We sell first-person-view flying gear to hobby pilots under our own brand and have it made under contract. We want a ready-to-fly tiny whoop quadcopter for beginners who fly indoors and crash often.

1. 75 mm class, measured diagonally between motors. No larger than 120 x 110 x 45 mm, so it fits our carry case.
2. No more than 50 g in flight, battery included.
3. About 3.5 minutes of mixed indoor flying per charge, at a mean draw of 28 W.
4. Full thrust of at least twice the flying weight.
5. It must fly on our existing packs: one 3.8 V high-voltage lithium polymer cell (4.35 V full), 450 mAh, 80C, 17 x 53 x 7 mm, 13 g with its lead and two-pin plug of 2.0 mm pitch. Other cells up to 18 mm wide should fit. Changing packs takes no tools.
6. Flying flat into a wall or ceiling must not bring the propellers into contact with it.
7. It survives a 2 m drop onto a hard floor.
8. Motors last 30 flying hours in normal use.
9. Owners replace a motor or propeller with hand tools and no soldering. Replacement motors use this class's mount: three M1.4 screws on a 6.6 mm circle.
10. Live analogue video to 5.8 GHz goggles at no more than 25 mW, and control from a 2.4 GHz radio. The pilot must see straight ahead while the craft leans into forward flight.
11. Settings are changed through a micro USB socket, reachable without dismantling.
12. 100,000 a year. Factory cost with battery no more than 38 US dollars, so assembly time and the number of tools matter.

## Design

**What 50 grams asks of four small rotors**

I start at the mass limit. At 50 g, twice the weight is 100 g of thrust, or 0.245 N a rotor. A 40 mm propeller sweeps 1,257 mm². The ideal air speed through it is √(0.245 / (2 × 1.2 × 0.001257)) = 9 m/s, so the ideal power is 2.2 W. A propeller this small may turn only a third of its shaft power into useful flow, so I allow 6.6 W. At an estimated 38,000 rpm under load that is 1.7 mN m.

Brushed motors are cheap, but their brushes are a poor bet for 30 hours. I choose brushless outrunners wound for 15,000 rpm per volt. At the controllers' 3 A each gives 60 / (2π × 15,000) × 3 = 1.9 mN m. That covers the need with little to spare, before iron and bearing losses, so direct drive rests on the thrust test and every gram still counts.

**Where the rotors leave room**

A square layout of 75 mm diagonal puts the motors 53 mm apart each way. A guard ring is 43.5 mm across its inner wall, which leaves 9.5 mm between rings. I want four motor sockets in pairs on the board, and a pair spans 16.3 mm. So I stretch the layout to 60 mm fore and aft and 46 mm across. The diagonal is 75.6 mm and the waist opens to 16.5 mm.

The cell goes under this waist, crosswise. Its sides stand 8.5 mm from the centreline and the propeller discs begin at 10 mm, so it stays out of the wash. Laid lengthwise, its corners would reach under all four discs.

Upright motors would put the propellers above their supports, open to the ceiling. I hang the motors under their pads instead. The spokes then cover the discs and lie in the slower intake air, and thrust pushes each propeller further onto its shaft.

**One moulding to hit the wall**

Carbon plate with separate guards and a camera hood would be stiff, but it adds pieces, screws and assembly time. The cost aim decides for one injection-moulded frame: rings, spokes, pads, wire rails, deck and hood together. Polypropylene is light and bends a long way before it breaks. Polycarbonate would be stiffer, but about a third heavier at the same walls.

Deck, skirt and hood are 0.8 mm thick; the rings' inner walls and the ribs under the deck start at 0.7 mm. Each ring is a channel open downward, with an upright inner wall and a flaring skirt, so thin walls still make a stiff section. Everything draws along the vertical, and the draft follows from that. The bore leaves about 1 mm round the propeller tips. A flat wall meets the skirt 4 mm before it could reach a blade.

**A motor that the owner can change**

Each aluminium base takes three M1.4 screws from above, on the required circle. Six ribs in the pad centre it with 0.08 mm a side. Its three wires run between rails, over the ring wall and down a slot to a plug, so a motor changes without opening the craft.

The stator is 8 mm across, with nine teeth facing twelve magnets over a 0.15 mm gap. Six pole pairs at 38,000 rpm make 3.8 kHz, hence stamped leaves of 0.2 mm; thick ones would waste power as heat. Two 1.5 x 4 x 2 mm ball bearings stand 4.3 mm apart between centres. The shaft is ground to slide through both with 0 to 0.013 mm of play, so it enters without force on the balls. A washer and clip hold it with 0.15 mm of end play.

The rotor is a mild steel ring pressed on an aluminium cap. On a full cell it can reach 15,000 × 4.35 = 65,250 rpm without load. I have it balanced to 2 mg mm, which leaves 2×10⁻⁹ × 6,833² = 0.09 N of shaking force at that speed.

**Holding a propeller without a screw**

A screw would add mass and assembly time, so the hub is pressed on the shaft, 0.03 mm tight. For polycarbonate at 2,350 MPa the pressure is about 27 MPa. Over 1.45 mm of contact, with friction of 0.2, it holds about 28 mN m against 1.9. The price is about 37 MPa of hoop stress when new, or 49 at the tightest limits, too much for years of service. The propeller is a wearing part, but it could crack in storage, so the press must be lightened.

Its bore is open below. A puller's pin pushes on the shaft, and the pull stays out of clip and bearings. Blades and cup are 1.05 mm thick so that they fill reliably in the mould. Blades that thick cost power, so I taper the last 1.5 mm of the tail to 0.2 mm.

**Camera, boards and cell**

At a 25 degree lean the craft needs 1 / cos 25° = 1.10 times its weight in thrust, an easy cruise. I fix the camera 25 degrees up, so it then looks level. A tilting mount would add pieces. A moulded retainer grips the shield behind the sensor board and takes two screws from below.

The main board is a cross that follows the rings, with side arms 1.7 mm clear of the propeller tips. It floats on four rubber grommets, which keep motor vibration from the motion sensor. The video board stands above it on a pin header. The USB socket faces up under a hatch behind the camera.

The video antenna curls under the hood. The receiver's wire runs forward in a notch under the deck, away from it and square to it. The camera's lead has a coil that pays out when the boards come down.

The moulded tray screws to the four board posts. Its bridge is 18.4 mm wide at the top and 18.2 mm at the floor. Four ramped ribs stand 0.35 mm into the cell's space and press it up, and two bands back them up.

**Order of work**

Motors are built aside and screwed under their pads. The camera goes up into the hood, then the boards go onto their posts. Motor plugs go in from above and the tray closes the underside. Propellers go on after that, with the shaft's top end backed so the bearings take no load. The cell slides in last and is plugged in.

**Check against the brief**

1. Class and size: met, 75.6 mm diagonal and about 108 x 97 x 39 mm.
2. Mass: met by estimate at 42 g. The cell is 13 g, motors 10, frame 6, boards and leads 5.5, propellers 3.2, and the rest is camera, tray and small parts.
3. Flight time: to be tested. 0.45 Ah × 3.8 V / 28 W gives 3.7 minutes if the cell is emptied, but 2.9 with the usual fifth left in it, and the thick blades work against it. That points to a miss: the draw must fall to 23 W, or the buyer agree to less time.
4. Thrust: to be tested. I estimate 25 g a rotor, 2.4 times the weight.
5. Packs: size, plug fit and tool-free change met for our own pack. An 18 mm cell has only about 0.2 mm of room at the floor, so its fit is to be tested on moulded trays. The mean current is 28 / 3.8 = 7.4 A, against the 2 A for which JST rates a PH contact. Its heating is to be tested, but the rating is missed, so the buyer must be asked for a larger plug. A crash that shorts the board or its leads could start a fire, and the processor can only warn the pilot. So the plus lead has a 12 A fuse, on a small sleeved board behind the battery socket. The four controllers draw 4 × 3 = 12 A at their peak, while the cell can feed a short with 0.45 × 80 = 36 A, three times the fuse's rating. The pack's own lead lies ahead of the fuse and stays unprotected, so I must also ask for a fuse in the pack. Neither answer is in yet.
6. Guarding: only an unbent frame is shown to meet flat walls and ceilings first. A ring that bends 1 mm can reach the blades, so its bending in a crash must be worked out. The discs are open below.
7. Drop: to be tested. The lens's upper rim stands slightly outside a line from hood to front guards, so a nose-down landing on the hood can strike it. The hood must reach further forward or the lens sit further back.
8. Motor life: to be tested.
9. Service and mount: met for motors and propellers. The camera is slower, since tray and boards must come off first.
10. Forward view: met at a 25 degree lean. Transmitter power and radio interference are to be measured on first boards.
11. USB access: met through the hatch; the room round a thick cable plug is to be tested.
12. Cost: not costed; parts, moulds and labour must be priced before release. The one-piece frame, pressed propellers and fixed camera serve it.

design.py (build123d, millimetres) builds the pieces and their assembly, and ends with product, the parts list, where each made piece names the folder of its shop programs. Its other words: bodies: what moves as one, the first standing still; joins: how the copies of a body hold; joints: a tree, each at 0 in the pose drawn; flexible: thin and springy; cables: drawn only; order: each copy with the way it comes from, and how far; show: about six seconds of the product at work; in_place: wound, tied or threaded where it sits; yearly: how many are made in a year; spec: the ratings, loads, sizes and flows of such a product; drives: what moves each axis; balances: it walks, flies, swims or balances; tolerances: datums, sizes and fits that matter, by piece. Part 1 of 2:

FILE: design.py
"""Indoor FPV quadcopter, 75 mm class, with four inverted brushless motors. x forward, y to its left, z up."""
import functools
import math

from build123d import *


# ---------------------------------------------------------------- layout
MOTOR_X, MOTOR_Y = 30, 23
ROTORS = {  # side in x, side in y, sense from above (1 anticlockwise), angle of the first blade
    "rear right": (-1, -1, -1, 15), "front right": (1, -1, 1, 17), "front left": (1, 1, -1, 30), "rear left": (-1, 1, 1, 71)}
POST_X, POST_Y = 14.6, 21
POSTS = [(POST_X, 0), (-POST_X, 0), (0, POST_Y), (0, -POST_Y)]
WALL, THIN, DRAFT = 0.8, 0.7, 0.75

# ---------------------------------------------------------------- frame: deck and guard rings
DECK_Z, ARCH_R = 19.3, 400  # the deck is arched fore and aft
RING_BORE, RING_Z, RING_DRAFT, RIB_Z = 42.1, 14, 1.5, 14.5
SKIRT_X, SKIRT_R, SKIRT_Z, SKIRT_FLARE, CROWN_R = 29.3, 25.7, 12, 23, 2.8  # the skirt's cone, measured at SKIRT_Z
WAIST_R, NOSE_R = 7.6, 11.6
HEM = [(0, 16.3), (12, 15.7), (24, 13.6), (32, 12.4), (41, 13.2), (50, 13.8), (60, 14)]  # the skirt's lower edge: x, z
RIBS = [(2, 4.6), (141, 4.6), (-90, 4.6)]  # under the deck: angle round a ring and length
TIE_ANGLE, TIE_L, WAIST_RIB_Z = -128, 2.4, 16.8  # ribs from the rings toward the fore and aft posts, and from the side posts to the waist
RECEIVER_D, RECEIVER_Z = 0.5, 16  # the receiver's aerial is pressed into a notch of the rib between the front rings
EYE_X, EYE_LENGTH, EYE_WIDTH, EYE_R = 37.6, 6.4, 7, 0.8  # triangular openings at nose and tail

# ---------------------------------------------------------------- frame: pads, spokes and wire rails
PAD_TURN, PAD_CORNER, PAD_R, PAD_WAIST = 16.5, 3.2, 3.4, 9  # a rounded triangle with hollow flanks
PAD_Z, SEAT_Z, RECESS_Z, PAD_TOP = 19.5, 21, 22, 22.7
PAD_HOLE, BOLT_CIRCLE, BOLT_HOLE = 3.8, 6.6, 1.6
SEAT_PLAY, SEAT_RAMP = 0.08, 0.5  # six ribs in the pad centre and clock the motor's flange: play a side, and their lead-in
SPOKE_ANGLES = (-82, -32, 32, 82)
SPOKE_ROOT, SPOKE_Z, SPOKE_RISE, SPOKE_SINK, SPOKE_H = 4.5, 21.5, 1.25, 0.45, 1.2
SPOKE_WIDTHS = [(-0.01, 1.9), (0.08, 1.35), (0.2, 1.2), (0.4, 1.2), (0.6, 1.2), (0.8, 1.2), (0.93, 1.3), (1.03, 2.1)]
SLOT_PATH, SLOT_W = [(3.6, 18), (15, 18.8), (26, 21.7)], 4.5
RAIL_Z, RAIL_R, RAIL_TOP = 18.7, 0.3, [(0, 20.3), (12, 21.5), (30, 21.8)]
RAIL_RISE = (7, 11)  # between these radii the rails' underside rises to the pad's, clear of the bell
RAIL_BLEND = [(18.8, 5.4), (19.2, 3), (19.6, 1.5), (20.1, 0.5)]  # z, and how far the deck's swell reaches out from the slot
BAR_X, BAR_Y, BAR_TURN = 17.6, 19.4, 11

# ---------------------------------------------------------------- frame: pod
POD = [  # x, roof z, shoulder y, shoulder z, foot y, toe y
    (-29, 17.9, 0.5, 17.8, 0.9, 1.5), (-23.5, 19.5, 1.5, 19.5, 2.4, 3.2), (-19.5, 21.9, 3.7, 21.9, 4.4, 5.4), (-15, 25.2, 6.6, 25.0, 7.6, 9.2),
    (-10.5, 29.4, 8.8, 28.3, 11.0, 14), (-6.5, 33.8, 9.3, 31.6, 12.3, 17), (-2, 37.7, 8.7, 34.2, 12.8, 18), (1.5, 39, 8.2, 34.9, 12.7, 18),
    (4.3, 39, 7.9, 34.7, 12.4, 17.5), (6.5, 37.5, 7.8, 33.9, 11.9, 17), (9, 34, 7.9, 31.7, 10.9, 15.5), (12, 29.9, 7.6, 28.1, 9.3, 12.5),
    (16, 24.9, 5.9, 24.0, 6.9, 8.4), (21, 20.8, 3.3, 20.4, 3.9, 4.8), (26, 18.9, 1.4, 18.8, 2.0, 2.8), (32, 17.7, 0.5, 17.6, 0.9, 1.5)]
ROOM_FROM, ROOM_TO, ROOM_Z = -12.5, 20, 17  # the room inside the pod
WINDOW = [(16.3, 0), (14.6, 3.3), (12.2, 5.1), (9.4, 5.2), (7.2, 3.5), (6.7, 0)]  # lens opening in plan
WINDOW_FLOOR = [(3, 34), (12.5, 21.5), (20, 21.5)]
WELL = [(-22.4, 0), (-19.4, 2.3), (-14.7, 4.9), (-10.3, 6.2), (-6.7, 6.2), (-4.7, 4.4), (-4.3, 0)]  # the scoop behind the camera, at its floor
WELL_Z, WELL_DRAFT = 19.2, 8
HATCH_X, HATCH_L, HATCH_W, HATCH_STEP = -8.7, 7.2, 9.2, (2.2, 8.2)  # wide over the USB socket, narrower over the video button
DRAIN_X, DRAIN_D, DRAIN_TIP = -18.9, 2.4, -21.8
NOTCH_X, NOTCH = -0.7, [(1, 27), (3.5, 35.5), (4, 42)]  # its half width and height
SHELF_X, SHELF_L, SHELF_W, SHELF_Z = 12.9, 4.3, 5.6, 19.3  # carries the front post, and is the camera retainer's seat
CLAMP_X, CLAMP_Y, CLAMP_D, CLAMP_DEPTH = 15.6, 4, 3.2, 3.9  # two bosses beside it, for the retainer's screws
CLAMPS = [(CLAMP_X, CLAMP_Y), (CLAMP_X, -CLAMP_Y)]
POST_D, POST_Z, POST_PILOT, PILOT_DEPTH, POST_RIB = 2.8, 10.8, 1.1, 5, 4.6
STOP_X, STOP_Y, STOP_Z, STOP_T = 5.1, 4.8, 31.6, 1.2  # two ribs that the top of the camera's board bears on
SLIP = 0.2  # between moulded pieces that slide together

# ---------------------------------------------------------------- motor 08025: heights as it hangs under its pad
SHAFT_D, SHAFT_Z, SHAFT_TOP = 1.5, 10.4, 22.3
JOURNAL_D = 1.49  # above its shoulder the shaft slides through both bearings, whose bores are to ISO 492, class normal
COLLAR_D, COLLAR_PRESS = 2, 0.02  # a seat for the bell at the smallest reamer's size
SHOULDER_D, SHOULDER_RELIEF = 2.6, 0.1  # the bell's stop, which touches only the bearing's inner ring
CLIP_D, CLIP_T, SHIM_D, SHIM_T = 3.2, 0.3, 2.2, 0.2  # E-clip DIN 6799 size 1.2, and its washer
GROOVE_D, END_PLAY = 1.2, 0.15  # the groove of DIN 6799; its upper flank sets the rotor's play
GROOVE_W = 0.5  # as wide as the narrowest blade
BEARING_D, BEARING_W, RACE_D, BEARING_PRESS = 4, 2, 2.2, 0.01  # 681X: 1.5 x 4 x 2
FLANGE_T, EAR_D, TUBE_D, TUBE_Z, STEP_D, STOP_D = 2, 2.8, 4.7, 14.7, 3.2, 5.1
TONGUE_R, TONGUE_FILLET, TONGUE_HOLE = 1.8, 1, 1.6  # the flange's tongue carries the lead tab, and the winding's ends rise through it
LEAD_IN, SEAT_LEAD_IN, PRESS_LEAD_IN = 0.1, 0.2, 0.3
BOLT_D, BOLT_PITCH, BOLT_L, HEAD_D, HEAD_H = 1.4, 0.3, 3, 2.5, 0.5  # M1.4 precision screws, JCIS 10-70 pan head class 2
STATOR_D, STATOR_TOP, LEAF_T, LEAVES, TEETH = 8, 17.7, 0.2, 12, 9
YOKE_D, TOOTH_W, SHOE_T, SLOT_GAP, COIL_T, STATOR_PLAY = 5.6, 0.7, 0.4, 0.8, 0.6, 0.04
BELL_D, BELL_T, BELL_Z, BELL_TOP = 10.5, 0.4, 13.3, 18.6
CAP_T, CAP_RECESS_D, VENT_R, VENT_W, VENT_ARC = 1.1, 8.5, 3, 2.2, 54
CAP_LIP, CAP_PRESS = 0.4, 0.016  # the ring is pressed on the cap, down to its lip
POLES, AIR_GAP, MAGNET_Z, MAGNET_L, MAGNET_ARC = 12, 0.15, 15, 3, 23  # north and south in turn
POCKET_W, POCKET_H = 2, 0.5  # a pocket in the cap's rim spaces each magnet
TAB_L, TAB_W, TAB_T = 6.6, 3.4, 1.5  # the sleeved terminal board for the leads; its root lies between tongue and pad
TAB_Z, FLANGE_FLAT = SEAT_Z - TAB_T, BOLT_CIRCLE / 4 + EAR_D / 2
TONGUE_X = -FLANGE_FLAT - TONGUE_FILLET
WIRE_D, WIRE_PITCH = 0.8, 0.95

# ---------------------------------------------------------------- propeller: 40 mm, three blades, 23 mm pitch
PROP_D, PROP_PITCH, BLADES = 40, 23, 3
CUP_D, CUP_Z, CUP_TOP, CUP_DRAFT, BLADE_ROOT = 12.9, 10.4, 17.1, 1, 6.1
PROP_WALL = 1.05  # of cup and blades: polycarbonate fills no less than 1
LANDS, LAND_ARC, LAND_STOP, LAND_L, LAND_RAMP, CUP_PLAY = 6, 18, 0.5, 1, 1, 0.1  # pads in the cup stand on the bell and guide on its skin
OPENING_R, OPENING, WEB_TOP = 3.45, (1.35, 2.4), 12.4  # three ovals in the cup's end
# The hub is pressed on the shaft. Its bore is open, so a puller's pin pushes the shaft out and neither clip nor bearing takes the pull.
PROP_HUB_D, HUB_PRESS, HUB_GRIP, HUB_MOUTH = 3.9, 0.03, 1.6, 1.8
BLADE = [  # radius, y and z of the leading edge, y of the trailing edge, camber
    (3, 4.4, 16.4, -4.2, 0.4), (6.5, 4.9, 16.4, -3.9, 0.55), (9.5, 4.8, 16.3, -3.3, 0.6), (13, 4.1, 15.8, -3.1, 0.55),
    (16.5, 2.9, 15.2, -3.4, 0.4), (18.8, 1.3, 14.6, -3.6, 0.3), (20.3, -0.6, 14.1, -3.6, 0.15)]
BLADE_NOSE, BLADE_TAIL, BLADE_EDGE = 1, 1.5, 0.2  # an oval nose, and a tail that runs out to a fine edge: the longest that fills

# ---------------------------------------------------------------- camera: along its axis, back from the lens's front
LENS_AT, CAMERA_TILT = (15, 0, 31.5), 25
LENS_D, LENS_HEAD, LENS_THREAD, LENS_PITCH, LENS_L, GLASS_D, GLASS_SINK = 9.7, 3, 7, 0.35, 7.6, 3.8, 1.4  # M7 x 0.35 board lens
HOLDER_FRONT, HOLDER_W, SENSOR_FRONT, SENSOR_BACK, SENSOR_W, SENSOR_H = 4.8, 8.6, 8.8, 9.6, 11.6, 14
CAN_T, CAN_GRIP = 1.6, 0.1  # the shield behind the sensor board
PLATE_T, PLATE_UP, FOOT_T, KEEL_Y, KEEL_T, KEEL_H = 1.5, 5.5, 1.8, 5, 1.1, 1.2  # the retainer, and the two keels that brace it
PLATE_W = 2 * CLAMP_Y + CLAMP_D
CAMERA_BACK = 4.8  # how far the camera comes back along its axis, until its lens can drop past the shelf

# ---------------------------------------------------------------- boards and plugs
BOARD_Z, BOARD_T, BOARD_FLANK, ARM_W, ARM_Y, BOARD_TIP = 12, 1, 21.9, 16.6, 23.3, 3.6
GROMMET_D, GROMMET_NECK, GROMMET_TOP, GROMMET_MOUTH = 5.2, 4, 14.2, 3
VIDEO_Z, VIDEO_T, VIDEO_FROM, VIDEO_TO, VIDEO_W = 15.5, 0.8, -8.3, 4.6, 19
HEADER_X, HEADER_PINS, HEADER_PITCH, HEADER_HOLE = 3.2, 6, 1.27, 0.65
HEADER_NETS = ["+5V", "+5V", "GND", "VIDEO", "GND", "VTX_CONTROL"]
SOCKET_X, SOCKET_Y, SOCKET, SOCKET_HOLE = 5.4, 18, (5.5, 3.2, 4.2), 0.5
PLUG, PLUG_IN, PLUG_PITCH, PLUG_GRIP = (4.2, 2.2, 4), 2.7, 1.25, 0.03  # 1.25 mm wire-to-board, PicoBlade type
USB_X, USB, USB_SHELL, USB_LEG_Y, USB_HOLE = -10.1, (2.35, 7.4, 5.4), 0.25, 3.4, 0.9  # upright micro USB B: mouth 6.9 x 1.85
SUPPLY_PADS, SUPPLY_HOLE = [(-11.4, -7.4), (-14, -4.9)], 1.3  # plus and minus
CAMERA_PLUG_AT, CAMERA_SOCKET, CAMERA_PLUG, CAMERA_PITCH = (8.4, 6.6), (4.6, 2, 2), (3.2, 1.2, 2.6), 0.8  # JST SUR, three pins, upright
AERIAL_AT, AERIAL_LEAN, AERIAL_SLEEVE = (0.6, 8), 9, (1, 13, 2.2)  # sleeve: from, to and diameter
WHIP_L, WHIP_BEND = 12.5, 7.5  # a quarter wave at 5.8 GHz, curled under the roof
SLACK_AT, CAMERA_WIRE = (1.6, -3.2), 0.4  # the middle of the coil in the camera's lead
RECEIVER_PAD = (11, -9)

# ---------------------------------------------------------------- tray and cell
WING_Z, TRAY_IN, BRIDGE_W, BRIDGE_FLARE, BRIDGE_R = 8.5, 18.4, 14, 4, 1  # takes cells up to 18 wide
MOUTH_L, MOUTH_W = 2.3, 0.45  # the lead-in at both ends of the bridge
GRIP_X, GRIP_Y, GRIP_L, CELL_GRIP = 2.6, 4.6, 4.6, 0.35  # four ramped ribs: the bridge's floor springs by so much, and presses the cell to the wings
WING_FROM, WING_KNEE, WING_TO, WING_TIP, WING_R = 7.9, 15, 24, 15.6, 3.5
WING_SLOT_X, WING_SLOT_Y, WING_SLOT, BRIDGE_SLOT = 3.2, 15.2, (2.4, 8.6), (9.4, 4.2)
TRAY_EAR_R, EAR_SLOPE, BOSS_D, BOSS_HOLE, BOSS_SINK, BOSS_SINK_D, GUSSET_Y = 3, 0.85, 4.6, 1.6, 1.6, 3, 3.4
TRAY_SCREW_D, TRAY_SCREW_L, TRAY_HEAD_D, TRAY_HEAD_H = 1.4, 5, 2.5, 0.8  # JCIS 10-70 pan head class 3
CELL = (17, 53, 7)  # 1S 450 mAh stick cell
BAND_Y, BAND_W, BAND_T = 11.6, 2.5, 0.5
LEAD_AT, LEAD_D, LEAD_PLUG, CELL_PLUG = (-13.4, -11.5), 1.4, (5.9, 10, 4.6), (4.7, 6.8, 3.4)  # JST PH, two pins at 2 mm
FUSE_BOARD = (5.4, 4, 2.8)  # between the board's leads and the battery socket, with the fuse in its plus track


# ================================================================ helpers
def polar(r, angle, x=0, y=0):
    return x + r * math.cos(math.radians(angle)), y + r * math.sin(math.radians(angle))


def tan(angle):
    return math.tan(math.radians(angle))


def level(z):
    return Plane.XY.offset(z)


def eased(rows, count):
    """Rows at even steps of their first column, on curves that pass through the given ones and never overshoot them."""
    steps = [b[0] - a[0] for a, b in zip(rows, rows[1:])]
    rates = [[(v - u) / h for u, v in zip(a, b)] for a, b, h in zip(rows, rows[1:], steps)]
    slopes = [rates[0], *([2 * p * q / (p + q) if p * q > 0 else 0 for p, q in zip(a, b)] for a, b in zip(rates, rates[1:])), rates[-1]]
    out = []
    for i in range(count):
        x = rows[0][0] + i * sum(steps) / (count - 1)
        k = max(j for j in range(len(steps)) if j == 0 or rows[j][0] <= x)
        t, h = (x - rows[k][0]) / steps[k], steps[k]
        out.append([(1 + 2 * t) * (1 - t) ** 2 * a + t * (1 - t) ** 2 * h * p + t * t * (3 - 2 * t) * b + t * t * (t - 1) * h * q
                    for a, b, p, q in zip(rows[k], rows[k + 1], slopes[k], slopes[k + 1])])
    return out


def fair(points):
    """A cubic curve that follows a polygon of control points."""
    spans = len(points) - 3
    return BSpline(points, [0] * 3 + list(range(spans + 1)) + [spans] * 3, 3)


def fourfold(shape):
    """A feature of the front left rotor bay, and its mirror images in the other three."""
    front = [shape, shape.mirror(Plane.XZ)]
    return front + [s.mirror(Plane.YZ) for s in front]


def pin(d, z0, z1, draft=0.0):
    """A round that is d across at z0 and widens upward by the draft."""
    with BuildPart() as part:
        with BuildSketch(level(z0)):
            Circle(d / 2)
        extrude(amount=z1 - z0, taper=-draft)
    return part.part


def teardrop(half, z, grow=0.0):
    """A smooth outline at height z through the points of its left half, listed from its tip; moved outward by grow."""
    edge = Edge.make_spline(half, [(0, 0.6), (0, -1)], scale=False)
    outward = Vector(0, 0, grow if half[0][0] > half[-1][0] else -grow)
    left = [edge @ (k / 20) + (edge % (k / 20)).cross(outward) + Vector(0, 0, z) for k in range(21)]
    right = [Vector(p.X, -p.Y, z) for p in left[-2::-1]]
    across = Vector(0, edge.length / 20)
    return Face(Wire([Edge.make_spline(left + right, [across, across], parameters=list(range(41)), scale=False)]))


# ================================================================ frame
def deck_z(x):
    return DECK_Z - ARCH_R + math.sqrt(ARCH_R ** 2 - x ** 2)


@functools.cache
def deck_body(inset=0.0):
    """The four rings as one arched slab with a flaring skirt; with inset, the same inside the wall."""
    side = inset / math.cos(math.radians(SKIRT_FLARE))
    r, waist, nose = SKIRT_R - side, WAIST_R + side, NOSE_R + side
    waist_at = Vector(0, MOTOR_Y + math.sqrt((r + waist) ** 2 - SKIRT_X ** 2))
    nose_at = Vector(SKIRT_X + math.sqrt((r + nose) ** 2 - MOTOR_Y ** 2), 0)
    centre = Vector(SKIRT_X, MOTOR_Y)
    a, b = (centre + (p - centre).normalized() * r for p in (waist_at, nose_at))
    with BuildPart() as body:
        with BuildSketch(level(SKIRT_Z)):
            with BuildLine():
                for sx in (1, -1):
                    ThreePointArc((sx * b.X, -b.Y), (sx * (nose_at.X - nose), 0), (sx * b.X, b.Y))
                    ThreePointArc((-a.X, sx * a.Y), (0, sx * (waist_at.Y - waist)), (a.X, sx * a.Y))
                    for sy in (1, -1):
                        corner = polar(r, 45, SKIRT_X, MOTOR_Y)
                        ThreePointArc((sx * a.X, sy * a.Y), (sx * corner[0], sy * corner[1]), (sx * b.X, sy * b.Y))
            make_face()
        extrude(amount=DECK_Z + 1 - SKIRT_Z, dir=(0, 0, 1), taper=SKIRT_FLARE)
        with BuildSketch(Plane.XZ):
            with BuildLine():
                ThreePointArc((-60, deck_z(60) - inset), (0, DECK_Z - inset), (60, deck_z(60) - inset))
                Polyline((60, deck_z(60) - inset), (60, 30), (-60, 30), (-60, deck_z(60) - inset))
            make_face()
        extrude(amount=60, both=True, mode=Mode.SUBTRACT)
        fillet(body.faces().sort_by(Axis.Z)[-1].edges(), CROWN_R - inset)
    return body.part


@functools.cache
def below_hem():
    """All that lies under the skirt's lower edge, which dips to a foot at each outer corner."""
    with BuildPart() as below:
        with BuildSketch(Plane.XZ):
            with BuildLine():
                Spline(*[(-x, z) for x, z in HEM[:0:-1]], *HEM)
                Polyline(HEM[-1], (HEM[-1][0], 0), (-HEM[-1][0], 0), (-HEM[-1][0], HEM[-1][1]))
            make_face()
        extrude(amount=60, both=True)
    return below.part


@functools.cache
def pod_body(inset=0.0):
    """The camera hood, lofted through its cross sections; with inset, the room inside it."""
    rows = eased(POD, 36)
    sections = []
    for before, (x, roof, shoulder, high, foot, toe), after in zip([rows[0]] + rows, rows, rows[1:] + [rows[-1]]):
        if inset and not ROOM_FROM <= x <= ROOM_TO:
            continue
        down, side, _, splay = (inset * math.hypot(1, (q - p) / (after[0] - before[0])) for p, q in zip(before[1:5], after[1:5]))
        roof, high, shoulder, foot, deck = roof - down, high - down, shoulder - side, foot - splay, deck_z(x)
        flank = lambda t: (shoulder + (foot - shoulder) * t, high + (deck - high) * t)
        half = [(0.35 * shoulder, roof), (0.75 * shoulder, roof - 0.35 * (roof - high)), (shoulder, high), flank(0.2), flank(0.55)]
        half += [flank(0.95), (foot + 0.3, ROOM_Z)] if inset else [(foot, deck + 0.04 * (high - deck)), (toe, deck - 0.2 + min(high - deck, 0))]
        with BuildSketch(Plane.YZ.offset(x), mode=Mode.PRIVATE) as section:
            with BuildLine():
                fair([(-y, z) for y, z in half[::-1]] + half)
                Polyline(half[-1], (half[-1][0], ROOM_Z - bool(inset)), (-half[-1][0], ROOM_Z - bool(inset)), (-half[-1][0], half[-1][1]))
            make_face()
        sections.append(section.sketch.face())
    with BuildPart() as body:
        loft(sections)
    return body.part


@functools.cache
def well_body(grow=0.0):
    """The scoop behind the camera; with grow, its wall too."""
    top = 42
    with BuildPart() as well:
        loft([teardrop(WELL, WELL_Z - grow, grow), teardrop(WELL, top, grow + (top - WELL_Z) * tan(WELL_DRAFT))], ruled=True)
    return well.part


@functools.cache
def pod_openings():
    """The lens opening, and the notch through which the camera's back is reached."""
    with BuildPart() as window:
        loft([teardrop(WINDOW, 20, -0.25), teardrop(WINDOW, 42, 1)], ruled=True)
        with BuildSketch(Plane.XZ):
            Polygon(*WINDOW_FLOOR, (WINDOW_FLOOR[-1][0], 15), (WINDOW_FLOOR[0][0], 15), align=None)
        extrude(amount=10, both=True, mode=Mode.SUBTRACT)
    with BuildPart() as notch:
        with BuildSketch(Plane.YZ.offset(NOTCH_X)):
            Polygon(*NOTCH, *[(-y, z) for y, z in NOTCH[::-1]], align=None)
        extrude(amount=-4.5)
    return window.part, notch.part


def spoke_z(r, angle):
    """Height of a spoke's middle, r from the motor's axis: it arches from the pad down to the ring."""
    t = (r - SPOKE_ROOT) / (RING_BORE / 2 - SPOKE_ROOT)
    end = deck_z(polar(RING_BORE / 2, angle, MOTOR_X)[0]) - SPOKE_SINK
    return SPOKE_Z + (end - SPOKE_Z) * t + 4 * SPOKE_RISE * t * (1 - t) * (SPOKE_Z - end) / 4.5


def slot_outline(width):
    """The wire slot in plan, round at its inner end."""
    with BuildSketch(mode=Mode.PRIVATE) as outline:
        SlotArc(Edge.make_three_point_arc(*SLOT_PATH), width)
    return outline.sketch


def pad_outline(inset=0.0):
    reach = PAD_CORNER / 2 + math.sqrt((PAD_R + PAD_WAIST) ** 2 - 0.75 * PAD_CORNER ** 2)  # to the centre of a flank's arc
    corner, hollow = Vector(PAD_CORNER, 0), Vector(polar(reach, 60))
    blend = corner + (hollow - corner).normalized() * (PAD_R - inset)
    r, angle = blend.length, math.degrees(math.atan2(blend.Y, blend.X))
    with BuildSketch(mode=Mode.PRIVATE) as outline:
        with BuildLine():
            for turn in (0, 120, 240):
                ThreePointArc(polar(r, turn - angle), polar(PAD_CORNER + PAD_R - inset, turn), polar(r, turn + angle))
                ThreePointArc(polar(r, turn + angle), polar(reach - PAD_WAIST - inset, turn + 60), polar(r, turn + 120 - angle))
        make_face()
    return outline.sketch


def seat_outline():
    """The pocket under a pad, open toward the rails for the leads. A rib stands against each end of the flange's three flats."""
    with BuildSketch(mode=Mode.PRIVATE) as outline:
        add(pad_outline(THIN))
        with PolarLocations(PAD_R + PAD_CORNER / 2, 3, 60):
            with GridLocations(0, math.sqrt(3) * BOLT_CIRCLE / 2, 1, 2):
                Rectangle(2 * (PAD_R + PAD_CORNER / 2 - FLANGE_FLAT - SEAT_PLAY), THIN, mode=Mode.SUBTRACT)
        with Locations((-PAD_R - PAD_CORNER / 2, 0)):
            Rectangle(3, SLOT_W - 0.5)
    return outline.sketch


def bell_room(lift=0.0):
    """What the front left rails leave free over the bell."""
    near, far = RAIL_RISE
    return Pos(MOTOR_X, MOTOR_Y, lift) * turned((0, RAIL_Z - 1), (far, RAIL_Z - 1), (far, RAIL_Z), (near, PAD_Z), (0, PAD_Z))


def eye_outline(grow=0.0):
    with BuildSketch(mode=Mode.PRIVATE) as outline:
        Polygon((EYE_X, 0), (EYE_X + EYE_LENGTH, -EYE_WIDTH / 2), (EYE_X + EYE_LENGTH, EYE_WIDTH / 2), align=None)
        fillet(outline.vertices().sort_by(Axis.X)[1:], EYE_R)
        fillet(outline.vertices().sort_by(Axis.X)[0], EYE_R / 2)
        if grow:
            offset(amount=grow)
        mirror(about=Plane.YZ)
    return outline.sketch


@functools.cache
def motor_mount():
    """The front left pad with its four spokes and two wire rails."""
    at = Location((MOTOR_X, MOTOR_Y), PAD_TURN)
    spokes = []
    for angle in SPOKE_ANGLES:
        way, sections = Vector(polar(1, PAD_TURN + angle)), []
        for t, width in eased(SPOKE_WIDTHS, 11):
            r = SPOKE_ROOT + t * (RING_BORE / 2 - SPOKE_ROOT)
            with BuildSketch(Plane((*polar(r, PAD_TURN + angle, MOTOR_X, MOTOR_Y), spoke_z(r, PAD_TURN + angle)), Vector(0, 0, 1).cross(way), way)) as section:
                RectangleRounded(width, SPOKE_H, 0.35)
            sections.append(section.sketch.face())
        spokes.append(sections)
    with BuildPart() as rails:
        with BuildSketch(level(RAIL_Z)):
            add(slot_outline(SLOT_W + 2 * THIN))
            add(slot_outline(SLOT_W), mode=Mode.SUBTRACT)
        extrude(amount=4)
        with BuildSketch(Plane.XZ):
            with BuildLine():
                ThreePointArc(*RAIL_TOP)
                Polyline(RAIL_TOP[-1], (RAIL_TOP[-1][0], 25), (0, 25), RAIL_TOP[0])
            make_face()
        extrude(amount=-30, mode=Mode.SUBTRACT)
        fillet(max(rails.faces(), key=lambda f: f.normal_at().Z).edges(), RAIL_R)
        with BuildSketch(level(RAIL_Z)):
            with Locations(at):
                add(pad_outline(THIN / 2))
        extrude(amount=4, mode=Mode.SUBTRACT)
        add(bell_room(), mode=Mode.SUBTRACT)
        with BuildSketch(level(RAIL_Z)):
            with Locations(Location((BAR_X, BAR_Y), BAR_TURN)):
                Rectangle(WALL, SLOT_W + THIN)
        extrude(amount=THIN)
    with BuildPart() as mount:
        with BuildSketch(level(PAD_Z)):
            with Locations(at):
                add(pad_outline())
        extrude(amount=PAD_TOP - PAD_Z)
        fillet(mount.faces().sort_by(Axis.Z)[-1].edges(), 0.55)
        for sections in spokes:
            loft(sections)
        add(rails.part.solids().sort_by(SortBy.VOLUME)[-1])
        with BuildSketch(level(RECESS_Z)):
            with Locations(at):
                add(pad_outline(WALL + 0.5))
        extrude(amount=1, taper=-35, mode=Mode.SUBTRACT)
        with BuildSketch(level(SEAT_Z)):
            with Locations(at):
                add(seat_outline())
        extrude(amount=-3, mode=Mode.SUBTRACT)
        with BuildSketch(level(PAD_Z + SEAT_RAMP + 0.1)):
            with Locations(at):
                add(flange_outline())
        extrude(amount=-SEAT_RAMP - 0.2, taper=-40, mode=Mode.SUBTRACT)
        with BuildSketch(level(SEAT_Z)):
            with Locations(at):
                Circle(PAD_HOLE / 2)
                with PolarLocations(BOLT_CIRCLE / 2, 3):
                    Circle(BOLT_HOLE / 2)
        extrude(amount=2, mode=Mode.SUBTRACT)
    return mount.part


@functools.cache
def rail_blend():
    """The deck swells up to the rails round both wire slots of one side."""
    sections = []
    for z, reach in RAIL_BLEND:
        r, (x, y) = SLOT_W / 2 + reach, SLOT_PATH[1]
        with BuildSketch(level(z)) as section:
            SlotArc(Edge.make_three_point_arc((-x, y), (0, SLOT_PATH[0][1] - 0.05), (x, y)), 2 * r)
        sections.append(section.sketch.face())
    with BuildPart() as blend:
        loft(sections)
        with BuildSketch(level(RING_Z)):
            with Locations((MOTOR_X, MOTOR_Y), (-MOTOR_X, MOTOR_Y)):
                Circle(RING_BORE / 2 - 1)
        extrude(amount=10, mode=Mode.SUBTRACT)
    return blend.part


def slot_way():
    """The wires pass over the ring's wall, and drop through the deck behind it."""
    with BuildPart() as way:
        with BuildSketch(level(RING_Z + 3)):
            add(slot_outline(SLOT_W + 0.1))
        extrude(amount=5)
        with Locations((MOTOR_X, MOTOR_Y)):
            add(pin(RING_BORE + 2 * THIN + 0.5, RING_Z, DECK_Z - 0.3), mode=Mode.SUBTRACT)
    return way.part


def frame_posts():
    """Four posts for the board, on crossed ribs whose ends are the grommets' shoulder. The front one has no rib behind, where the lens passes."""
    posts = []
    for x, y in POSTS:
        top = SHELF_Z + 0.4 if x > 0 else DECK_Z - 0.5
        with BuildPart() as post:
            add(pin(POST_D, POST_Z, top, DRAFT))
            with BuildSketch(level(top)):
                Rectangle(WALL + 0.1, POST_RIB)
                with Locations((POST_RIB / 2, 0)):
                    Rectangle(POST_RIB / 2 if x > 0 else POST_RIB, WALL + 0.1, align=(Align.MAX, Align.CENTER))
            extrude(amount=GROMMET_TOP - top, taper=DRAFT)
            add(pin(POST_PILOT, POST_Z, POST_Z + PILOT_DEPTH, -DRAFT / 2), mode=Mode.SUBTRACT)
        posts.append(Pos(x, y) * post.part)
    return posts


@functools.cache
def frame_hollow():
    """The room under the deck and in the pod, less the walls and ribs that stand in it."""
    def rib(angle, length, z):
        with BuildPart() as blade:
            with BuildSketch(level(z)):
                with Locations(Location(polar(RING_BORE / 2 + 0.2, angle, MOTOR_X, MOTOR_Y), angle)):
                    Rectangle(length, THIN, align=(Align.MIN, Align.CENTER))
            extrude(amount=12, taper=-DRAFT)
        return fourfold(blade.part)

    with BuildPart() as ribs:
        for angle, length in RIBS:
            add(rib(angle, length, RIB_Z))
        add(rib(TIE_ANGLE, TIE_L, SHELF_Z + 0.2)[:2] + rib(TIE_ANGLE, TIE_L, RIB_Z)[2:])
        with BuildSketch(level(WAIST_RIB_Z)):
            with GridLocations(0, 2 * POST_Y + 10, 1, 2):
                Rectangle(THIN, 10)
        extrude(amount=4, taper=-DRAFT)
        with BuildSketch(Plane.YZ.offset(MOTOR_X)):
            with Locations((0, RECEIVER_Z + RECEIVER_D)):
                Trapezoid(RECEIVER_D + 0.45, 2.5, 84, align=(Align.CENTER, Align.MAX))
        extrude(amount=1, both=True, mode=Mode.SUBTRACT)
    with BuildPart() as stops:
        with BuildSketch(level(STOP_Z)):
            with Locations((STOP_X, STOP_Y + 3), (STOP_X, -STOP_Y - 3)):
                Rectangle(STOP_T, 6)
        extrude(amount=8, taper=-DRAFT)
        with BuildSketch(CAMERA.offset(-SENSOR_FRONT)):
            Rectangle(2 * SENSOR_W, SENSOR_H + 2)
        extrude(amount=-2, mode=Mode.SUBTRACT)
    with BuildPart() as hollow:
        with BuildSketch(Plane.XZ):  # the ends of the pod's room lean inward
            Polygon((ROOM_FROM + 1, 15), (ROOM_TO - 0.4, 15), (ROOM_TO - 2, 40), (ROOM_FROM + 2.6, 40), align=None)
        extrude(amount=20, both=True)
        add(pod_body(WALL), mode=Mode.INTERSECT)
        add(deck_body(WALL))
        add([ribs.part, stops.part], mode=Mode.SUBTRACT)
        add(below_hem())
        add(well_body(WALL), mode=Mode.SUBTRACT)
        add(fourfold(Pos(MOTOR_X, MOTOR_Y) * pin(RING_BORE + 2 * THIN, RING_Z, 30, RING_DRAFT)), mode=Mode.SUBTRACT)
        with BuildSketch(level(RING_Z + 1)):
            add(eye_outline(THIN))
        extrude(amount=4, mode=Mode.SUBTRACT)
        with BuildSketch(level(SHELF_Z)):
            with Locations((SHELF_X, 0)):
                Rectangle(SHELF_L, SHELF_W, align=(Align.MIN, Align.CENTER))
            with Locations(*CLAMPS):
                Circle(CLAMP_D / 2)
        extrude(amount=12, taper=-DRAFT, mode=Mode.SUBTRACT)
    return hollow.part


@functools.cache
def make_frame():
    with BuildPart() as frame:
        add([deck_body(), pod_body(), rail_blend(), rail_blend().mirror(Plane.XZ)])
        add(frame_hollow(), mode=Mode.SUBTRACT)
        add([well_body(), *pod_openings()], mode=Mode.SUBTRACT)
        with BuildSketch(level(RING_Z + 0.5)):
            add(eye_outline())
        with BuildSketch(level(WELL_Z - WALL - 0.1)):
            with Locations((HATCH_X, 0)):
                RectangleRounded(HATCH_L, HATCH_STEP[1], 0.6)
            with Locations((HATCH_X - HATCH_STEP[0] / 2, 0)):
                RectangleRounded(HATCH_L - HATCH_STEP[0], HATCH_W, 0.9)
        with BuildSketch(level(RING_Z + 3)):  # the drain at the scoop's tip
            with Locations((DRAIN_X, 0)):
                Circle(DRAIN_D / 2)
            with Locations((DRAIN_TIP, 0)):
                Circle(0.3)
            make_hull()
        extrude(amount=4, dir=(0, 0, 1), mode=Mode.SUBTRACT)
        add(fourfold(slot_way()), mode=Mode.SUBTRACT)
        add(fourfold(Pos(MOTOR_X, MOTOR_Y) * pin(RING_BORE + 8 * tan(RING_DRAFT), RING_Z - 4, 30, -RING_DRAFT)), mode=Mode.SUBTRACT)
        add(frame_posts() + fourfold(motor_mount()))
        with Locations(*CLAMPS):
            add(pin(POST_PILOT, SHELF_Z, SHELF_Z + CLAMP_DEPTH, -DRAFT / 2), mode=Mode.SUBTRACT)
    return frame.part


# ================================================================ propellers
def blade_mean(row, t):
    """A point of a blade section's mean line, t from the leading edge (0) to the trailing edge (1). The chord follows the pitch."""
    r, lead_y, lead_z, trail_y, camber = row
    chord = Vector(1, PROP_PITCH / (2 * math.pi * max(r, BLADE_ROOT))) * (trail_y - lead_y)
    return Vector(lead_y, lead_z) + chord * t + Vector(chord.Y, -chord.X).normalized() * (4 * camber * t * (1 - t))


@functools.cache
def blade_body():
    rows, sections = eased(BLADE, 12), []
    for inner, here, outer in zip([rows[0]] + rows, rows, rows[1:] + [rows[-1]]):
        back, face = [], []
        chord = (blade_mean(here, 1) - blade_mean(here, 0)).length
        nose, tail = BLADE_NOSE / chord, BLADE_TAIL / chord
        stations = [(nose * (1 - math.cos(a)), PROP_WALL * math.sin(a)) for a in map(math.radians, (12, 35, 60, 90))]
        stations += [(nose + k * (1 - tail - nose), PROP_WALL) for k in (0.15, 0.5, 0.85)]
        stations += [(1 - tail * (1 - k), PROP_WALL - (PROP_WALL - BLADE_EDGE) * k * k) for k in (0, 0.35, 0.7, 1)]
        for t, thickness in stations:
            along, out = blade_mean(here, t + 0.01) - blade_mean(here, t - 0.01), blade_mean(outer, t) - blade_mean(inner, t)
            normal = Vector(0, along.X, along.Y).cross(Vector(outer[0] - inner[0], out.X, out.Y)).normalized()
            half = Vector(0, thickness / 2 / abs(normal.Z))
            back.append(blade_mean(here, t) + half)
            face.append(blade_mean(here, t) - half)
        with BuildSketch(Plane.YZ.offset(here[0])) as section:
            with BuildLine():
                Spline(*back)
                Spline(*face)
                Line(back[0], face[0])
                Line(back[-1], face[-1])
            make_face()
        sections.append(section.sketch.face())
    with BuildPart() as blade:
        loft(sections)
        Cylinder(PROP_D / 2, 50, mode=Mode.INTERSECT)
    return blade.part


@functools.cache
def make_propeller_ccw():
    pilot, stop, floor = (BELL_D + CUP_PLAY) / 2, BELL_D / 2 - LAND_STOP, CUP_Z + PROP_WALL
    wall = lambda z: CUP_D / 2 - PROP_WALL - (CUP_TOP - z) * tan(CUP_DRAFT)
    grip, hub_top, ramp = (SHAFT_D - HUB_PRESS) / 2, BELL_Z - 0.2, BELL_Z + LAND_L + LAND_RAMP
    with BuildPart() as land:
        with BuildSketch(Plane.XZ):
            Polygon((stop - 0.05, floor), (wall(floor) + 0.1, floor), (wall(ramp) + 0.1, ramp), (pilot, BELL_Z + LAND_L), (pilot, BELL_Z), (stop, BELL_Z), align=None)
        revolve(axis=Axis.Z, revolution_arc=LAND_ARC)
    with BuildPart() as prop:
        add(pin(2 * (wall(CUP_Z) + PROP_WALL), CUP_Z, CUP_TOP, CUP_DRAFT))
        fillet(prop.edges().sort_by(Axis.Z)[0], 0.6)
        with PolarLocations(0, BLADES):
            add(blade_body())
        with BuildSketch(Plane.XZ):  # the room for the bell
            Polygon((PROP_HUB_D / 2 + 0.05, floor), (wall(floor), floor), (wall(CUP_TOP + 1), CUP_TOP + 1), (0, CUP_TOP + 1), (0, hub_top), (PROP_HUB_D / 2, hub_top), align=None)
        revolve(axis=Axis.Z, mode=Mode.SUBTRACT)
        with PolarLocations(0, LANDS, (360 / LANDS - LAND_ARC) / 2):
            add(land.part)
        with BuildSketch(level(CUP_Z)):
            with PolarLocations(OPENING_R, BLADES, 180 / BLADES):
                Ellipse(*OPENING)
        extrude(amount=PROP_WALL, mode=Mode.SUBTRACT)
        with BuildSketch(level(floor)):  # a rib on each web
            with PolarLocations(PROP_HUB_D / 2 - 0.3, BLADES):
                Rectangle(wall(floor) - PROP_HUB_D / 2 + 0.5, PROP_WALL, align=(Align.MIN, Align.CENTER))
        extrude(amount=WEB_TOP - floor)
        add(turned((0, CUP_Z), (grip, CUP_Z), (grip, CUP_Z + HUB_GRIP), (HUB_MOUTH / 2, hub_top), (0, hub_top)), mode=Mode.SUBTRACT)
    return prop.part


def make_propeller_cw():
    with BuildPart() as prop:
        add(make_propeller_ccw())
        mirror(about=Plane.XZ, mode=Mode.REPLACE)
    return prop.part


# ================================================================ motor
def turned(*profile):
    """A round piece about z from its half section: radius, height."""
    with BuildPart() as part:
        with BuildSketch(Plane.XZ):
            Polygon(*profile, align=None)
        revolve(axis=Axis.Z)
    return part.part


def bush(inner, outer, z0, z1):
    return turned((inner / 2, z0), (outer / 2, z0), (outer / 2, z1), (inner / 2, z1))


def flange_outline():
    """The base's hub with three ears."""
    with BuildSketch(mode=Mode.PRIVATE) as outline:
        RegularPolygon(BOLT_CIRCLE / 2, 3)
        offset(amount=EAR_D / 2)
    return outline.sketch


def make_motor_base():
    under, seat = SEAT_Z - FLANGE_T, (BEARING_D - BEARING_PRESS) / 2
    with BuildPart() as base:
        with BuildSketch(level(under)):
            add(flange_outline())
        extrude(amount=FLANGE_T)
        with BuildSketch(level(under)):
            with Locations((TONGUE_X, 0)):
                Circle(TONGUE_R)
                Rectangle(TONGUE_FILLET + 0.1, 2 * (TONGUE_R + TONGUE_FILLET), align=(Align.MIN, Align.CENTER))
                with GridLocations(0, 2 * (TONGUE_R + TONGUE_FILLET), 1, 2):
                    Circle(TONGUE_FILLET, mode=Mode.SUBTRACT)
                Circle(TONGUE_HOLE / 2, mode=Mode.SUBTRACT)
        extrude(amount=TAB_Z - under)
        add(turned((0, TUBE_Z), (TUBE_D / 2 - LEAD_IN, TUBE_Z), (TUBE_D / 2, TUBE_Z + LEAD_IN), (TUBE_D / 2, STATOR_TOP), (STOP_D / 2, STATOR_TOP), (STOP_D / 2, under), (0, under)))
        add(turned((0, TUBE_Z), (seat + LEAD_IN, TUBE_Z), (seat, TUBE_Z + LEAD_IN), (seat, TUBE_Z + BEARING_W), (STEP_D / 2, TUBE_Z + BEARING_W), (STEP_D / 2, SEAT_Z - BEARING_W),
                   (seat, SEAT_Z - BEARING_W), (seat, SEAT_Z - SEAT_LEAD_IN), (seat + SEAT_LEAD_IN, SEAT_Z), (0, SEAT_Z)), mode=Mode.SUBTRACT)
        with BuildSketch(level(under)):
            with PolarLocations(BOLT_CIRCLE / 2, 3):
                Circle(BOLT_D / 2)
        extrude(amount=FLANGE_T, mode=Mode.SUBTRACT)
    return base.part


def leaf_slots():
    """The winding slots of a stator lamination, open at the rim."""
    with BuildSketch(mode=Mode.PRIVATE) as slots:
        Circle(STATOR_D / 2 - SHOE_T)
        Circle(YOKE_D / 2, mode=Mode.SUBTRACT)
        with PolarLocations(STATOR_D / 4, TEETH):
            Rectangle(STATOR_D / 2, TOOTH_W, mode=Mode.SUBTRACT)
        with PolarLocations(STATOR_D / 2, TEETH, 180 / TEETH):
            Rectangle(2 * SHOE_T + 0.6, SLOT_GAP)
        fillet(slots.vertices(), 0.15)
    return slots.sketch


def make_lamination():
    with BuildPart() as leaf:
        with BuildSketch():
            Circle(STATOR_D / 2)
            Circle((TUBE_D + STATOR_PLAY) / 2, mode=Mode.SUBTRACT)
            add(leaf_slots(), mode=Mode.SUBTRACT)
        extrude(amount=LEAF_T)
    return leaf.part


def make_winding():
    """Nine coils, their jumpers, and the three ends that rise to the lead tab; the three phases are drawn as one body"""
    stack, inner, outer = LEAVES * LEAF_T, YOKE_D / 2 + 0.05, STATOR_D / 2 - SHOE_T - 0.12
    with BuildPart() as coil:
        with BuildSketch(Plane.YZ.offset(inner)):
            with Locations((0, STATOR_TOP - stack / 2)):
                RectangleRounded(TOOTH_W + 2 * COIL_T, stack + 2 * COIL_T, COIL_T)
                Rectangle(TOOTH_W, stack, mode=Mode.SUBTRACT)
        extrude(amount=outer - inner)
    with BuildPart() as winding:
        with PolarLocations(0, TEETH):
            add(coil.part)
        add(bush(2 * inner + 0.3, 2 * outer - 0.2, STATOR_TOP + COIL_T - 0.15, STATOR_TOP + COIL_T + 0.2))
        z, x = STATOR_TOP + COIL_T - 0.05, TONGUE_X + 0.2
        for y in row(3, 0.3):
            with BuildSketch(Plane.XZ.offset(y)):
                Polygon((-inner - 0.3, z), (-inner - 0.3, z + 0.2), (x + 0.2, z + 0.2), (x + 0.2, TAB_Z), (x, TAB_Z), (x, z), align=None)
            extrude(amount=0.1, both=True)
    return winding.part


def make_lead_tab():
    with BuildPart() as tab:
        with BuildSketch(Plane.YZ.offset(-FLANGE_FLAT)):
            with Locations((0, TAB_Z + TAB_T / 2)):
                RectangleRounded(TAB_W, TAB_T, 0.5)
        extrude(amount=-TAB_L)
    return tab.part


def make_bearing_outer():
    return bush(RACE_D + 0.1, BEARING_D, 0, BEARING_W)


def make_bearing_inner():
    return bush(SHAFT_D, RACE_D, 0, BEARING_W)


def make_shaft():
    r, collar, shoulder, groove, web = SHAFT_D / 2, (COLLAR_D + COLLAR_PRESS) / 2, SHOULDER_D / 2, GROOVE_D / 2, BELL_Z + CAP_T
    journal, flank = JOURNAL_D / 2, SEAT_Z + SHIM_T + CLIP_T + END_PLAY
    return turned((0, SHAFT_Z), (r - 0.15, SHAFT_Z), (r, SHAFT_Z + 0.15), (r, BELL_Z), (collar - 0.1, BELL_Z), (collar, BELL_Z + 0.25), (collar, web), (shoulder, web),
                  (shoulder, TUBE_Z - SHOULDER_RELIEF), (RACE_D / 2, TUBE_Z - SHOULDER_RELIEF), (RACE_D / 2, TUBE_Z), (journal, TUBE_Z),
                  (journal, flank - GROOVE_W), (groove, flank - GROOVE_W), (groove, flank), (journal, flank), (journal, SHAFT_TOP - 0.15), (journal - 0.15, SHAFT_TOP), (0, SHAFT_TOP))

def make_flux_ring():
    bore, skin, foot = BELL_D / 2 - BELL_T, BELL_D / 2, BELL_Z + CAP_LIP
    return turned((bore + LEAD_IN, foot), (skin, foot), (skin, BELL_TOP), (bore, BELL_TOP), (bore, foot + LEAD_IN))


def make_bell_cap():
    """The bell's vented end; the ring stands on its lip, the magnets between the teeth of its rim."""
    rim, web, lip, top = (BELL_D - 2 * BELL_T + CAP_PRESS) / 2, BELL_Z + CAP_T, BELL_Z + CAP_LIP, MAGNET_Z + POCKET_H
    with BuildPart() as cap:
        add(turned((COLLAR_D / 2, BELL_Z), (BELL_D / 2, BELL_Z), (BELL_D / 2, lip), (rim, lip), (rim, top - PRESS_LEAD_IN), (rim - LEAD_IN, top),
                   (CAP_RECESS_D / 2, top), (CAP_RECESS_D / 2, web), (COLLAR_D / 2 + LEAD_IN, web), (COLLAR_D / 2, web - LEAD_IN)))
        with BuildSketch(level(BELL_Z)):
            for k in range(BLADES):
                SlotArc(Edge.make_three_point_arc(*[polar(VENT_R, (k + 0.5) * 360 / BLADES + side * VENT_ARC / 2) for side in (-1, 0, 1)]), VENT_W)
        extrude(amount=CAP_T, mode=Mode.SUBTRACT)
        with BuildSketch(level(MAGNET_Z)):
            with PolarLocations(rim, POLES, MAGNET_ARC / 2):
                Rectangle(POCKET_W, POCKET_W)
        extrude(amount=POCKET_H, mode=Mode.SUBTRACT)
    return cap.part


def make_magnet():
    inner, outer = STATOR_D / 2 + AIR_GAP, BELL_D / 2 - BELL_T - 0.02
    with BuildPart() as magnet:
        with BuildSketch(Plane.XZ):
            Polygon((inner, MAGNET_Z), (outer, MAGNET_Z), (outer, MAGNET_Z + MAGNET_L), (inner, MAGNET_Z + MAGNET_L), align=None)
        revolve(axis=Axis.Z, revolution_arc=MAGNET_ARC)
    return magnet.part


def make_shaft_washer():
    return bush(SHAFT_D + 0.05, SHIM_D, SEAT_Z, SEAT_Z + SHIM_T)


def make_shaft_clip():
    with BuildPart() as clip:
        with BuildSketch(level(SEAT_Z + SHIM_T)):
            Circle(CLIP_D / 2)
            Circle(GROOVE_D / 2, mode=Mode.SUBTRACT)
            Polygon((0, 0.5), (0.5, 0.5), (2, 1.1), (2, -1.1), (0.5, -0.5), (0, -0.5), align=None, mode=Mode.SUBTRACT)
        extrude(amount=CLIP_T)
    return clip.part


def cross_head_screw(d, length, head, height, point):
    with BuildPart() as screw:
        add(turned((0, -length), (d / 2 - point / 2, -length), (d / 2, point - length), (d / 2, 0), (head / 2, 0), (head / 2, height), (0, height)))
        fillet(screw.edges().sort_by(Axis.Z)[-1], 0.55 * height)
        with BuildSketch(level(height)):
            Rectangle(0.62 * head, 0.18 * head)
            Rectangle(0.18 * head, 0.62 * head)
        extrude(amount=-0.8 * height, mode=Mode.SUBTRACT)
    return screw.part


def make_motor_screw():
    return cross_head_screw(BOLT_D, BOLT_L, HEAD_D, HEAD_H, 0.15)


# ================================================================ camera
CAMERA = Plane(LENS_AT, (0, 1, 0), (math.cos(math.radians(CAMERA_TILT)), 0, math.sin(math.radians(CAMERA_TILT))))  # x across, y up, z ahead


def make_lens():
    r, glass = LENS_D / 2, GLASS_D / 2
    return turned((0, -LENS_L), (LENS_THREAD / 2, -LENS_L), (LENS_THREAD / 2, -LENS_HEAD - 0.5), (r - 0.5, -LENS_HEAD), (r, -LENS_HEAD), (r, -0.25), (r - 0.25, 0),
                  (r - 0.9, 0), (r - 1.2, -0.5), (r - 2, -0.7), (r - 2.2, -1.3), (glass - 0.15, -GLASS_SINK - 0.1), (glass - 0.15, -GLASS_SINK - 0.4),
                  (glass, -GLASS_SINK - 0.5), (glass, -GLASS_SINK - 1), (0, -GLASS_SINK - 1))


def make_lens_glass():
    with BuildPart() as glass:
        with BuildSketch(Plane.XZ):
            with BuildLine():
                Polyline((0, -GLASS_SINK), (0, -GLASS_SINK - 1), (GLASS_D / 2, -GLASS_SINK - 1), (GLASS_D / 2, -GLASS_SINK - 0.5))
                TangentArc((0, -GLASS_SINK), (GLASS_D / 2, -GLASS_SINK - 0.5), tangent=(1, 0))
            make_face()
        revolve(axis=Axis.Z)
    return glass.part


def make_camera():
    with BuildPart() as camera:
        with BuildSketch(level(-SENSOR_BACK)):
            RectangleRounded(SENSOR_W, SENSOR_H, 1.5)
        extrude(amount=SENSOR_BACK - SENSOR_FRONT)
        with BuildSketch(level(-SENSOR_BACK)):
            RectangleRounded(HOLDER_W, HOLDER_W, 0.8)
        extrude(amount=-CAN_T)
        chamfer(camera.faces().sort_by(Axis.Z)[0].edges(), PRESS_LEAD_IN)
        with BuildSketch(level(-SENSOR_FRONT)):
            RectangleRounded(HOLDER_W, HOLDER_W, 0.8)
        extrude(amount=2.2)
        add(pin(HOLDER_W - 0.3, -SENSOR_FRONT, -HOLDER_FRONT))
        add(pin(LENS_THREAD, 0.4 - SENSOR_FRONT, 0), mode=Mode.SUBTRACT)
        with BuildSketch(level(-SENSOR_FRONT)):  # its row of capacitors
            with Locations((0, SENSOR_H / 2 - 1.3)):
                with GridLocations(1.4, 0, 6, 1):
                    Rectangle(0.6, 1.1)
        extrude(amount=0.5)
    return camera.part


def on_plate(up, depth):
    """A point of the retainer's plate in x and z: so far above the camera's axis, so deep behind its board."""
    point = CAMERA.from_local_coords((0, up, -SENSOR_BACK - depth))
    return point.X, point.Z


def plate_x(z, depth):
    x0, z0 = on_plate(0, depth)
    return x0 + (z0 - z) * tan(CAMERA_TILT)


def make_camera_retainer():
    """A plate that grips the camera's shield, on a forked foot that straddles the front post and is screwed to the shelf."""
    sole, tip = SHELF_Z - FOOT_T, on_plate(PLATE_UP - 1, PLATE_T - 0.1)
    with BuildPart() as keels:
        with BuildSketch(level(tip[1])):
            with Locations(*[(CLAMP_X / 2, y) for y in (KEEL_Y, -KEEL_Y)]):
                Rectangle(CLAMP_X, KEEL_T)
        extrude(amount=sole - KEEL_H - tip[1], taper=DRAFT)
        with BuildSketch(Plane.XZ):
            Polygon(tip, (plate_x(sole, PLATE_T) - 1.6, sole - KEEL_H), (SHELF_X - 1, sole - KEEL_H), (CLAMP_X - CLAMP_D / 2, sole + 0.1),
                    (plate_x(sole + 0.1, PLATE_T - 0.1), sole + 0.1), align=None)
        extrude(amount=PLATE_W, both=True, mode=Mode.INTERSECT)
    with BuildPart() as retainer:
        with BuildSketch(Plane.XZ):
            Polygon(on_plate(PLATE_UP, 0), on_plate(PLATE_UP, PLATE_T), (plate_x(sole, PLATE_T), sole), (CLAMP_X, sole), (CLAMP_X, SHELF_Z), (plate_x(SHELF_Z, 0), SHELF_Z), align=None)
        extrude(amount=PLATE_W / 2, both=True)
        with BuildSketch(CAMERA.offset(-SENSOR_BACK)):
            RectangleRounded(HOLDER_W - CAN_GRIP, HOLDER_W - CAN_GRIP, 0.8)
        extrude(amount=-PLATE_T, mode=Mode.SUBTRACT)
        add(keels.part)
        with BuildSketch(level(sole)):
            with Locations(*CLAMPS):
                Circle(CLAMP_D / 2)
        extrude(amount=FOOT_T)
        with BuildSketch(level(sole)):
            with Locations((POST_X - (POST_D + SLIP) / 2 - 0.15, 0)):
                RectangleRounded(2 * POST_RIB, POST_RIB + SLIP, 0.6, align=(Align.MIN, Align.CENTER))
            with Locations(*CLAMPS):
                Circle(BOSS_HOLE / 2)
        extrude(amount=FOOT_T, mode=Mode.SUBTRACT)
    return retainer.part


# ================================================================ boards and plugs
def row(count, pitch):
    return [(k - (count - 1) / 2) * pitch for k in range(count)]


def main_outline():
    """A cross whose flanks follow the rings, with seats for four grommets: those of the side arms are open."""
    knee = (ARM_W / 2, MOTOR_Y - math.sqrt(BOARD_FLANK ** 2 - (MOTOR_X - ARM_W / 2) ** 2))
    with BuildSketch(mode=Mode.PRIVATE) as outline:
        Rectangle(2 * (POST_X + BOARD_TIP), 2 * knee[1])
        with GridLocations(2 * MOTOR_X, 2 * MOTOR_Y, 2, 2):
            Circle(BOARD_FLANK, mode=Mode.SUBTRACT)
        Rectangle(ARM_W, 2 * ARM_Y)
        fillet(outline.vertices().filter_by(lambda v: abs(v.X) > POST_X), 3)
        fillet(outline.vertices().filter_by(lambda v: abs(v.Y) > POST_Y), 1.5)
        with Locations(*POSTS):
            Circle(GROMMET_NECK / 2, mode=Mode.SUBTRACT)
        with Locations((0, ARM_Y), (0, -ARM_Y)):
            Rectangle(GROMMET_MOUTH, 2 * (ARM_Y - POST_Y), mode=Mode.SUBTRACT)
    return outline.sketch


def video_outline():
    with BuildSketch(mode=Mode.PRIVATE) as outline:
        with Locations(((VIDEO_FROM + VIDEO_TO) / 2, 0)):
            RectangleRounded(VIDEO_TO - VIDEO_FROM, VIDEO_W, 1.5)
    return outline.sketch


def make_main_board():
    with BuildPart() as board:
        with BuildSketch():
            add(main_outline())
            with Locations(*[(HEADER_X, y) for y in row(HEADER_PINS, HEADER_PITCH)]):
                Circle(HEADER_HOLE / 2, mode=Mode.SUBTRACT)
            with Locations(*[(sx * SOCKET_X + x, sy * SOCKET_Y) for sx, sy, _, _ in ROTORS.values() for x in row(3, PLUG_PITCH)]):
                Circle(SOCKET_HOLE / 2, mode=Mode.SUBTRACT)
            with Locations((USB_X, USB_LEG_Y), (USB_X, -USB_LEG_Y)):
                Circle(USB_HOLE / 2, mode=Mode.SUBTRACT)
            with Locations(*SUPPLY_PADS):
                Circle(SUPPLY_HOLE / 2, mode=Mode.SUBTRACT)
        extrude(amount=BOARD_T)
    return board.part


def make_video_board():
    with BuildPart() as board:
        with BuildSketch():
            add(video_outline())
            with Locations(*[(HEADER_X, y) for y in row(HEADER_PINS, HEADER_PITCH)]):
                Circle(HEADER_HOLE / 2, mode=Mode.SUBTRACT)
        extrude(amount=VIDEO_T)
    return board.part


def make_pin_header():
    gap = VIDEO_Z - BOARD_Z - BOARD_T
    with BuildPart() as header:
        Box(2.1, HEADER_PINS * HEADER_PITCH, gap, align=(Align.CENTER, Align.CENTER, Align.MIN))
        with BuildSketch(level(-BOARD_T - 0.4)):
            with GridLocations(0, HEADER_PITCH, 1, HEADER_PINS):
                Rectangle(0.4, 0.4)
        extrude(amount=BOARD_T + gap + VIDEO_T + 0.8)
    return header.part


def plug_outline():
    """A rib on one side keys the plug."""
    with BuildSketch(mode=Mode.PRIVATE) as outline:
        Rectangle(*PLUG[:2])
        with Locations((0, PLUG[1] / 2)):
            Rectangle(1.4, 0.4)
    return outline.sketch


def make_motor_socket():
    with BuildPart() as socket:
        Box(*SOCKET, align=(Align.CENTER, Align.CENTER, Align.MIN))
        with BuildSketch(level(SOCKET[2])):
            add(plug_outline())
            offset(amount=-PLUG_GRIP / 2, kind=Kind.INTERSECTION)
        extrude(amount=-PLUG_IN, mode=Mode.SUBTRACT)
        with BuildSketch():
            with GridLocations(PLUG_PITCH, 0, 3, 1):
                Rectangle(0.32, 0.32)
        extrude(amount=-BOARD_T - 0.4)
    return socket.part


def make_motor_plug():
    with BuildPart() as plug:
        extrude(plug_outline(), PLUG[2])
        with BuildSketch(level(PLUG[2])):
            with GridLocations(PLUG_PITCH, 0, 3, 1):
                Rectangle(0.9, 1.2)
        extrude(amount=-0.5, mode=Mode.SUBTRACT)
    return plug.part


def camera_plug_outline():
    with BuildSketch(mode=Mode.PRIVATE) as outline:
        Rectangle(*CAMERA_PLUG[:2])
        with Locations((0, CAMERA_PLUG[1] / 2)):  # its key
            Rectangle(CAMERA_PITCH, 0.3)
    return outline.sketch


def make_camera_socket():
    with BuildPart() as socket:
        Box(*CAMERA_SOCKET, align=(Align.CENTER, Align.CENTER, Align.MIN))
        with BuildSketch(level(CAMERA_SOCKET[2])):
            add(camera_plug_outline())
            offset(amount=-PLUG_GRIP / 2, kind=Kind.INTERSECTION)
        extrude(amount=-CAMERA_PLUG[2] / 2, mode=Mode.SUBTRACT)
    return socket.part


def make_camera_plug():
    with BuildPart() as plug:
        extrude(camera_plug_outline(), CAMERA_PLUG[2])
    return plug.part


def make_usb_socket():
    x, y, cut = USB[0] / 2, USB[1] / 2, 0.9
    with BuildPart() as usb:
        with BuildSketch() as shell:
            Polygon((x, -y), (x, y), (cut - x, y), (-x, y - cut), (-x, cut - y), (cut - x, -y), align=None)
            fillet(shell.vertices(), 0.5)
        extrude(amount=USB[2])
        with BuildSketch(level(USB[2])):
            add(shell.sketch)
            offset(amount=-USB_SHELL)
            with Locations((0.3, 0)):
                Rectangle(0.6, 5, mode=Mode.SUBTRACT)
        extrude(amount=-3.5, mode=Mode.SUBTRACT)
        with BuildSketch():
            with GridLocations(0, 2 * USB_LEG_Y, 1, 2):
                Rectangle(0.7, USB_SHELL)
        extrude(amount=-BOARD_T - 0.2)
    return usb.part


def make_video_antenna():
    """A sleeve dipole on thin coaxial cable, leaning in under the hood."""
    lean = Plane((0, 0, 0), (1, 0, 0), (0, -tan(AERIAL_LEAN), 1))
    tip = lean.offset(AERIAL_SLEEVE[1])
    with BuildPart() as antenna:
        add(pin(1.3, 0, 0.7))
        with BuildSketch(lean.offset(0.4)):
            Circle(0.4)
        extrude(amount=AERIAL_SLEEVE[0])
        with BuildSketch(tip):
            Circle(0.3)
        revolve(axis=Axis(tip.from_local_coords((0, -WHIP_BEND, 0)), tip.x_dir), revolution_arc=math.degrees(WHIP_L / WHIP_BEND))
        with BuildSketch(lean.offset(AERIAL_SLEEVE[0])):
            Circle(AERIAL_SLEEVE[2] / 2)
        extrude(amount=AERIAL_SLEEVE[1] - AERIAL_SLEEVE[0])
    return antenna.part


def make_grommet():
    bore, neck, rim, top = POST_D / 2 + 0.01, GROMMET_NECK / 2, GROMMET_D / 2, BOARD_Z + BOARD_T
    return turned((bore, POST_Z), (rim - 0.3, POST_Z), (rim, POST_Z + 0.3), (rim, BOARD_Z), (neck, BOARD_Z), (neck, top), (rim, top),
                  (rim, GROMMET_TOP - 0.3), (rim - 0.3, GROMMET_TOP), (bore, GROMMET_TOP))


# ================================================================ tray and cell
def bridge_half(z):
    """Half the width of the tray's bridge at that height."""
    return BRIDGE_W / 2 + z * tan(BRIDGE_FLARE)
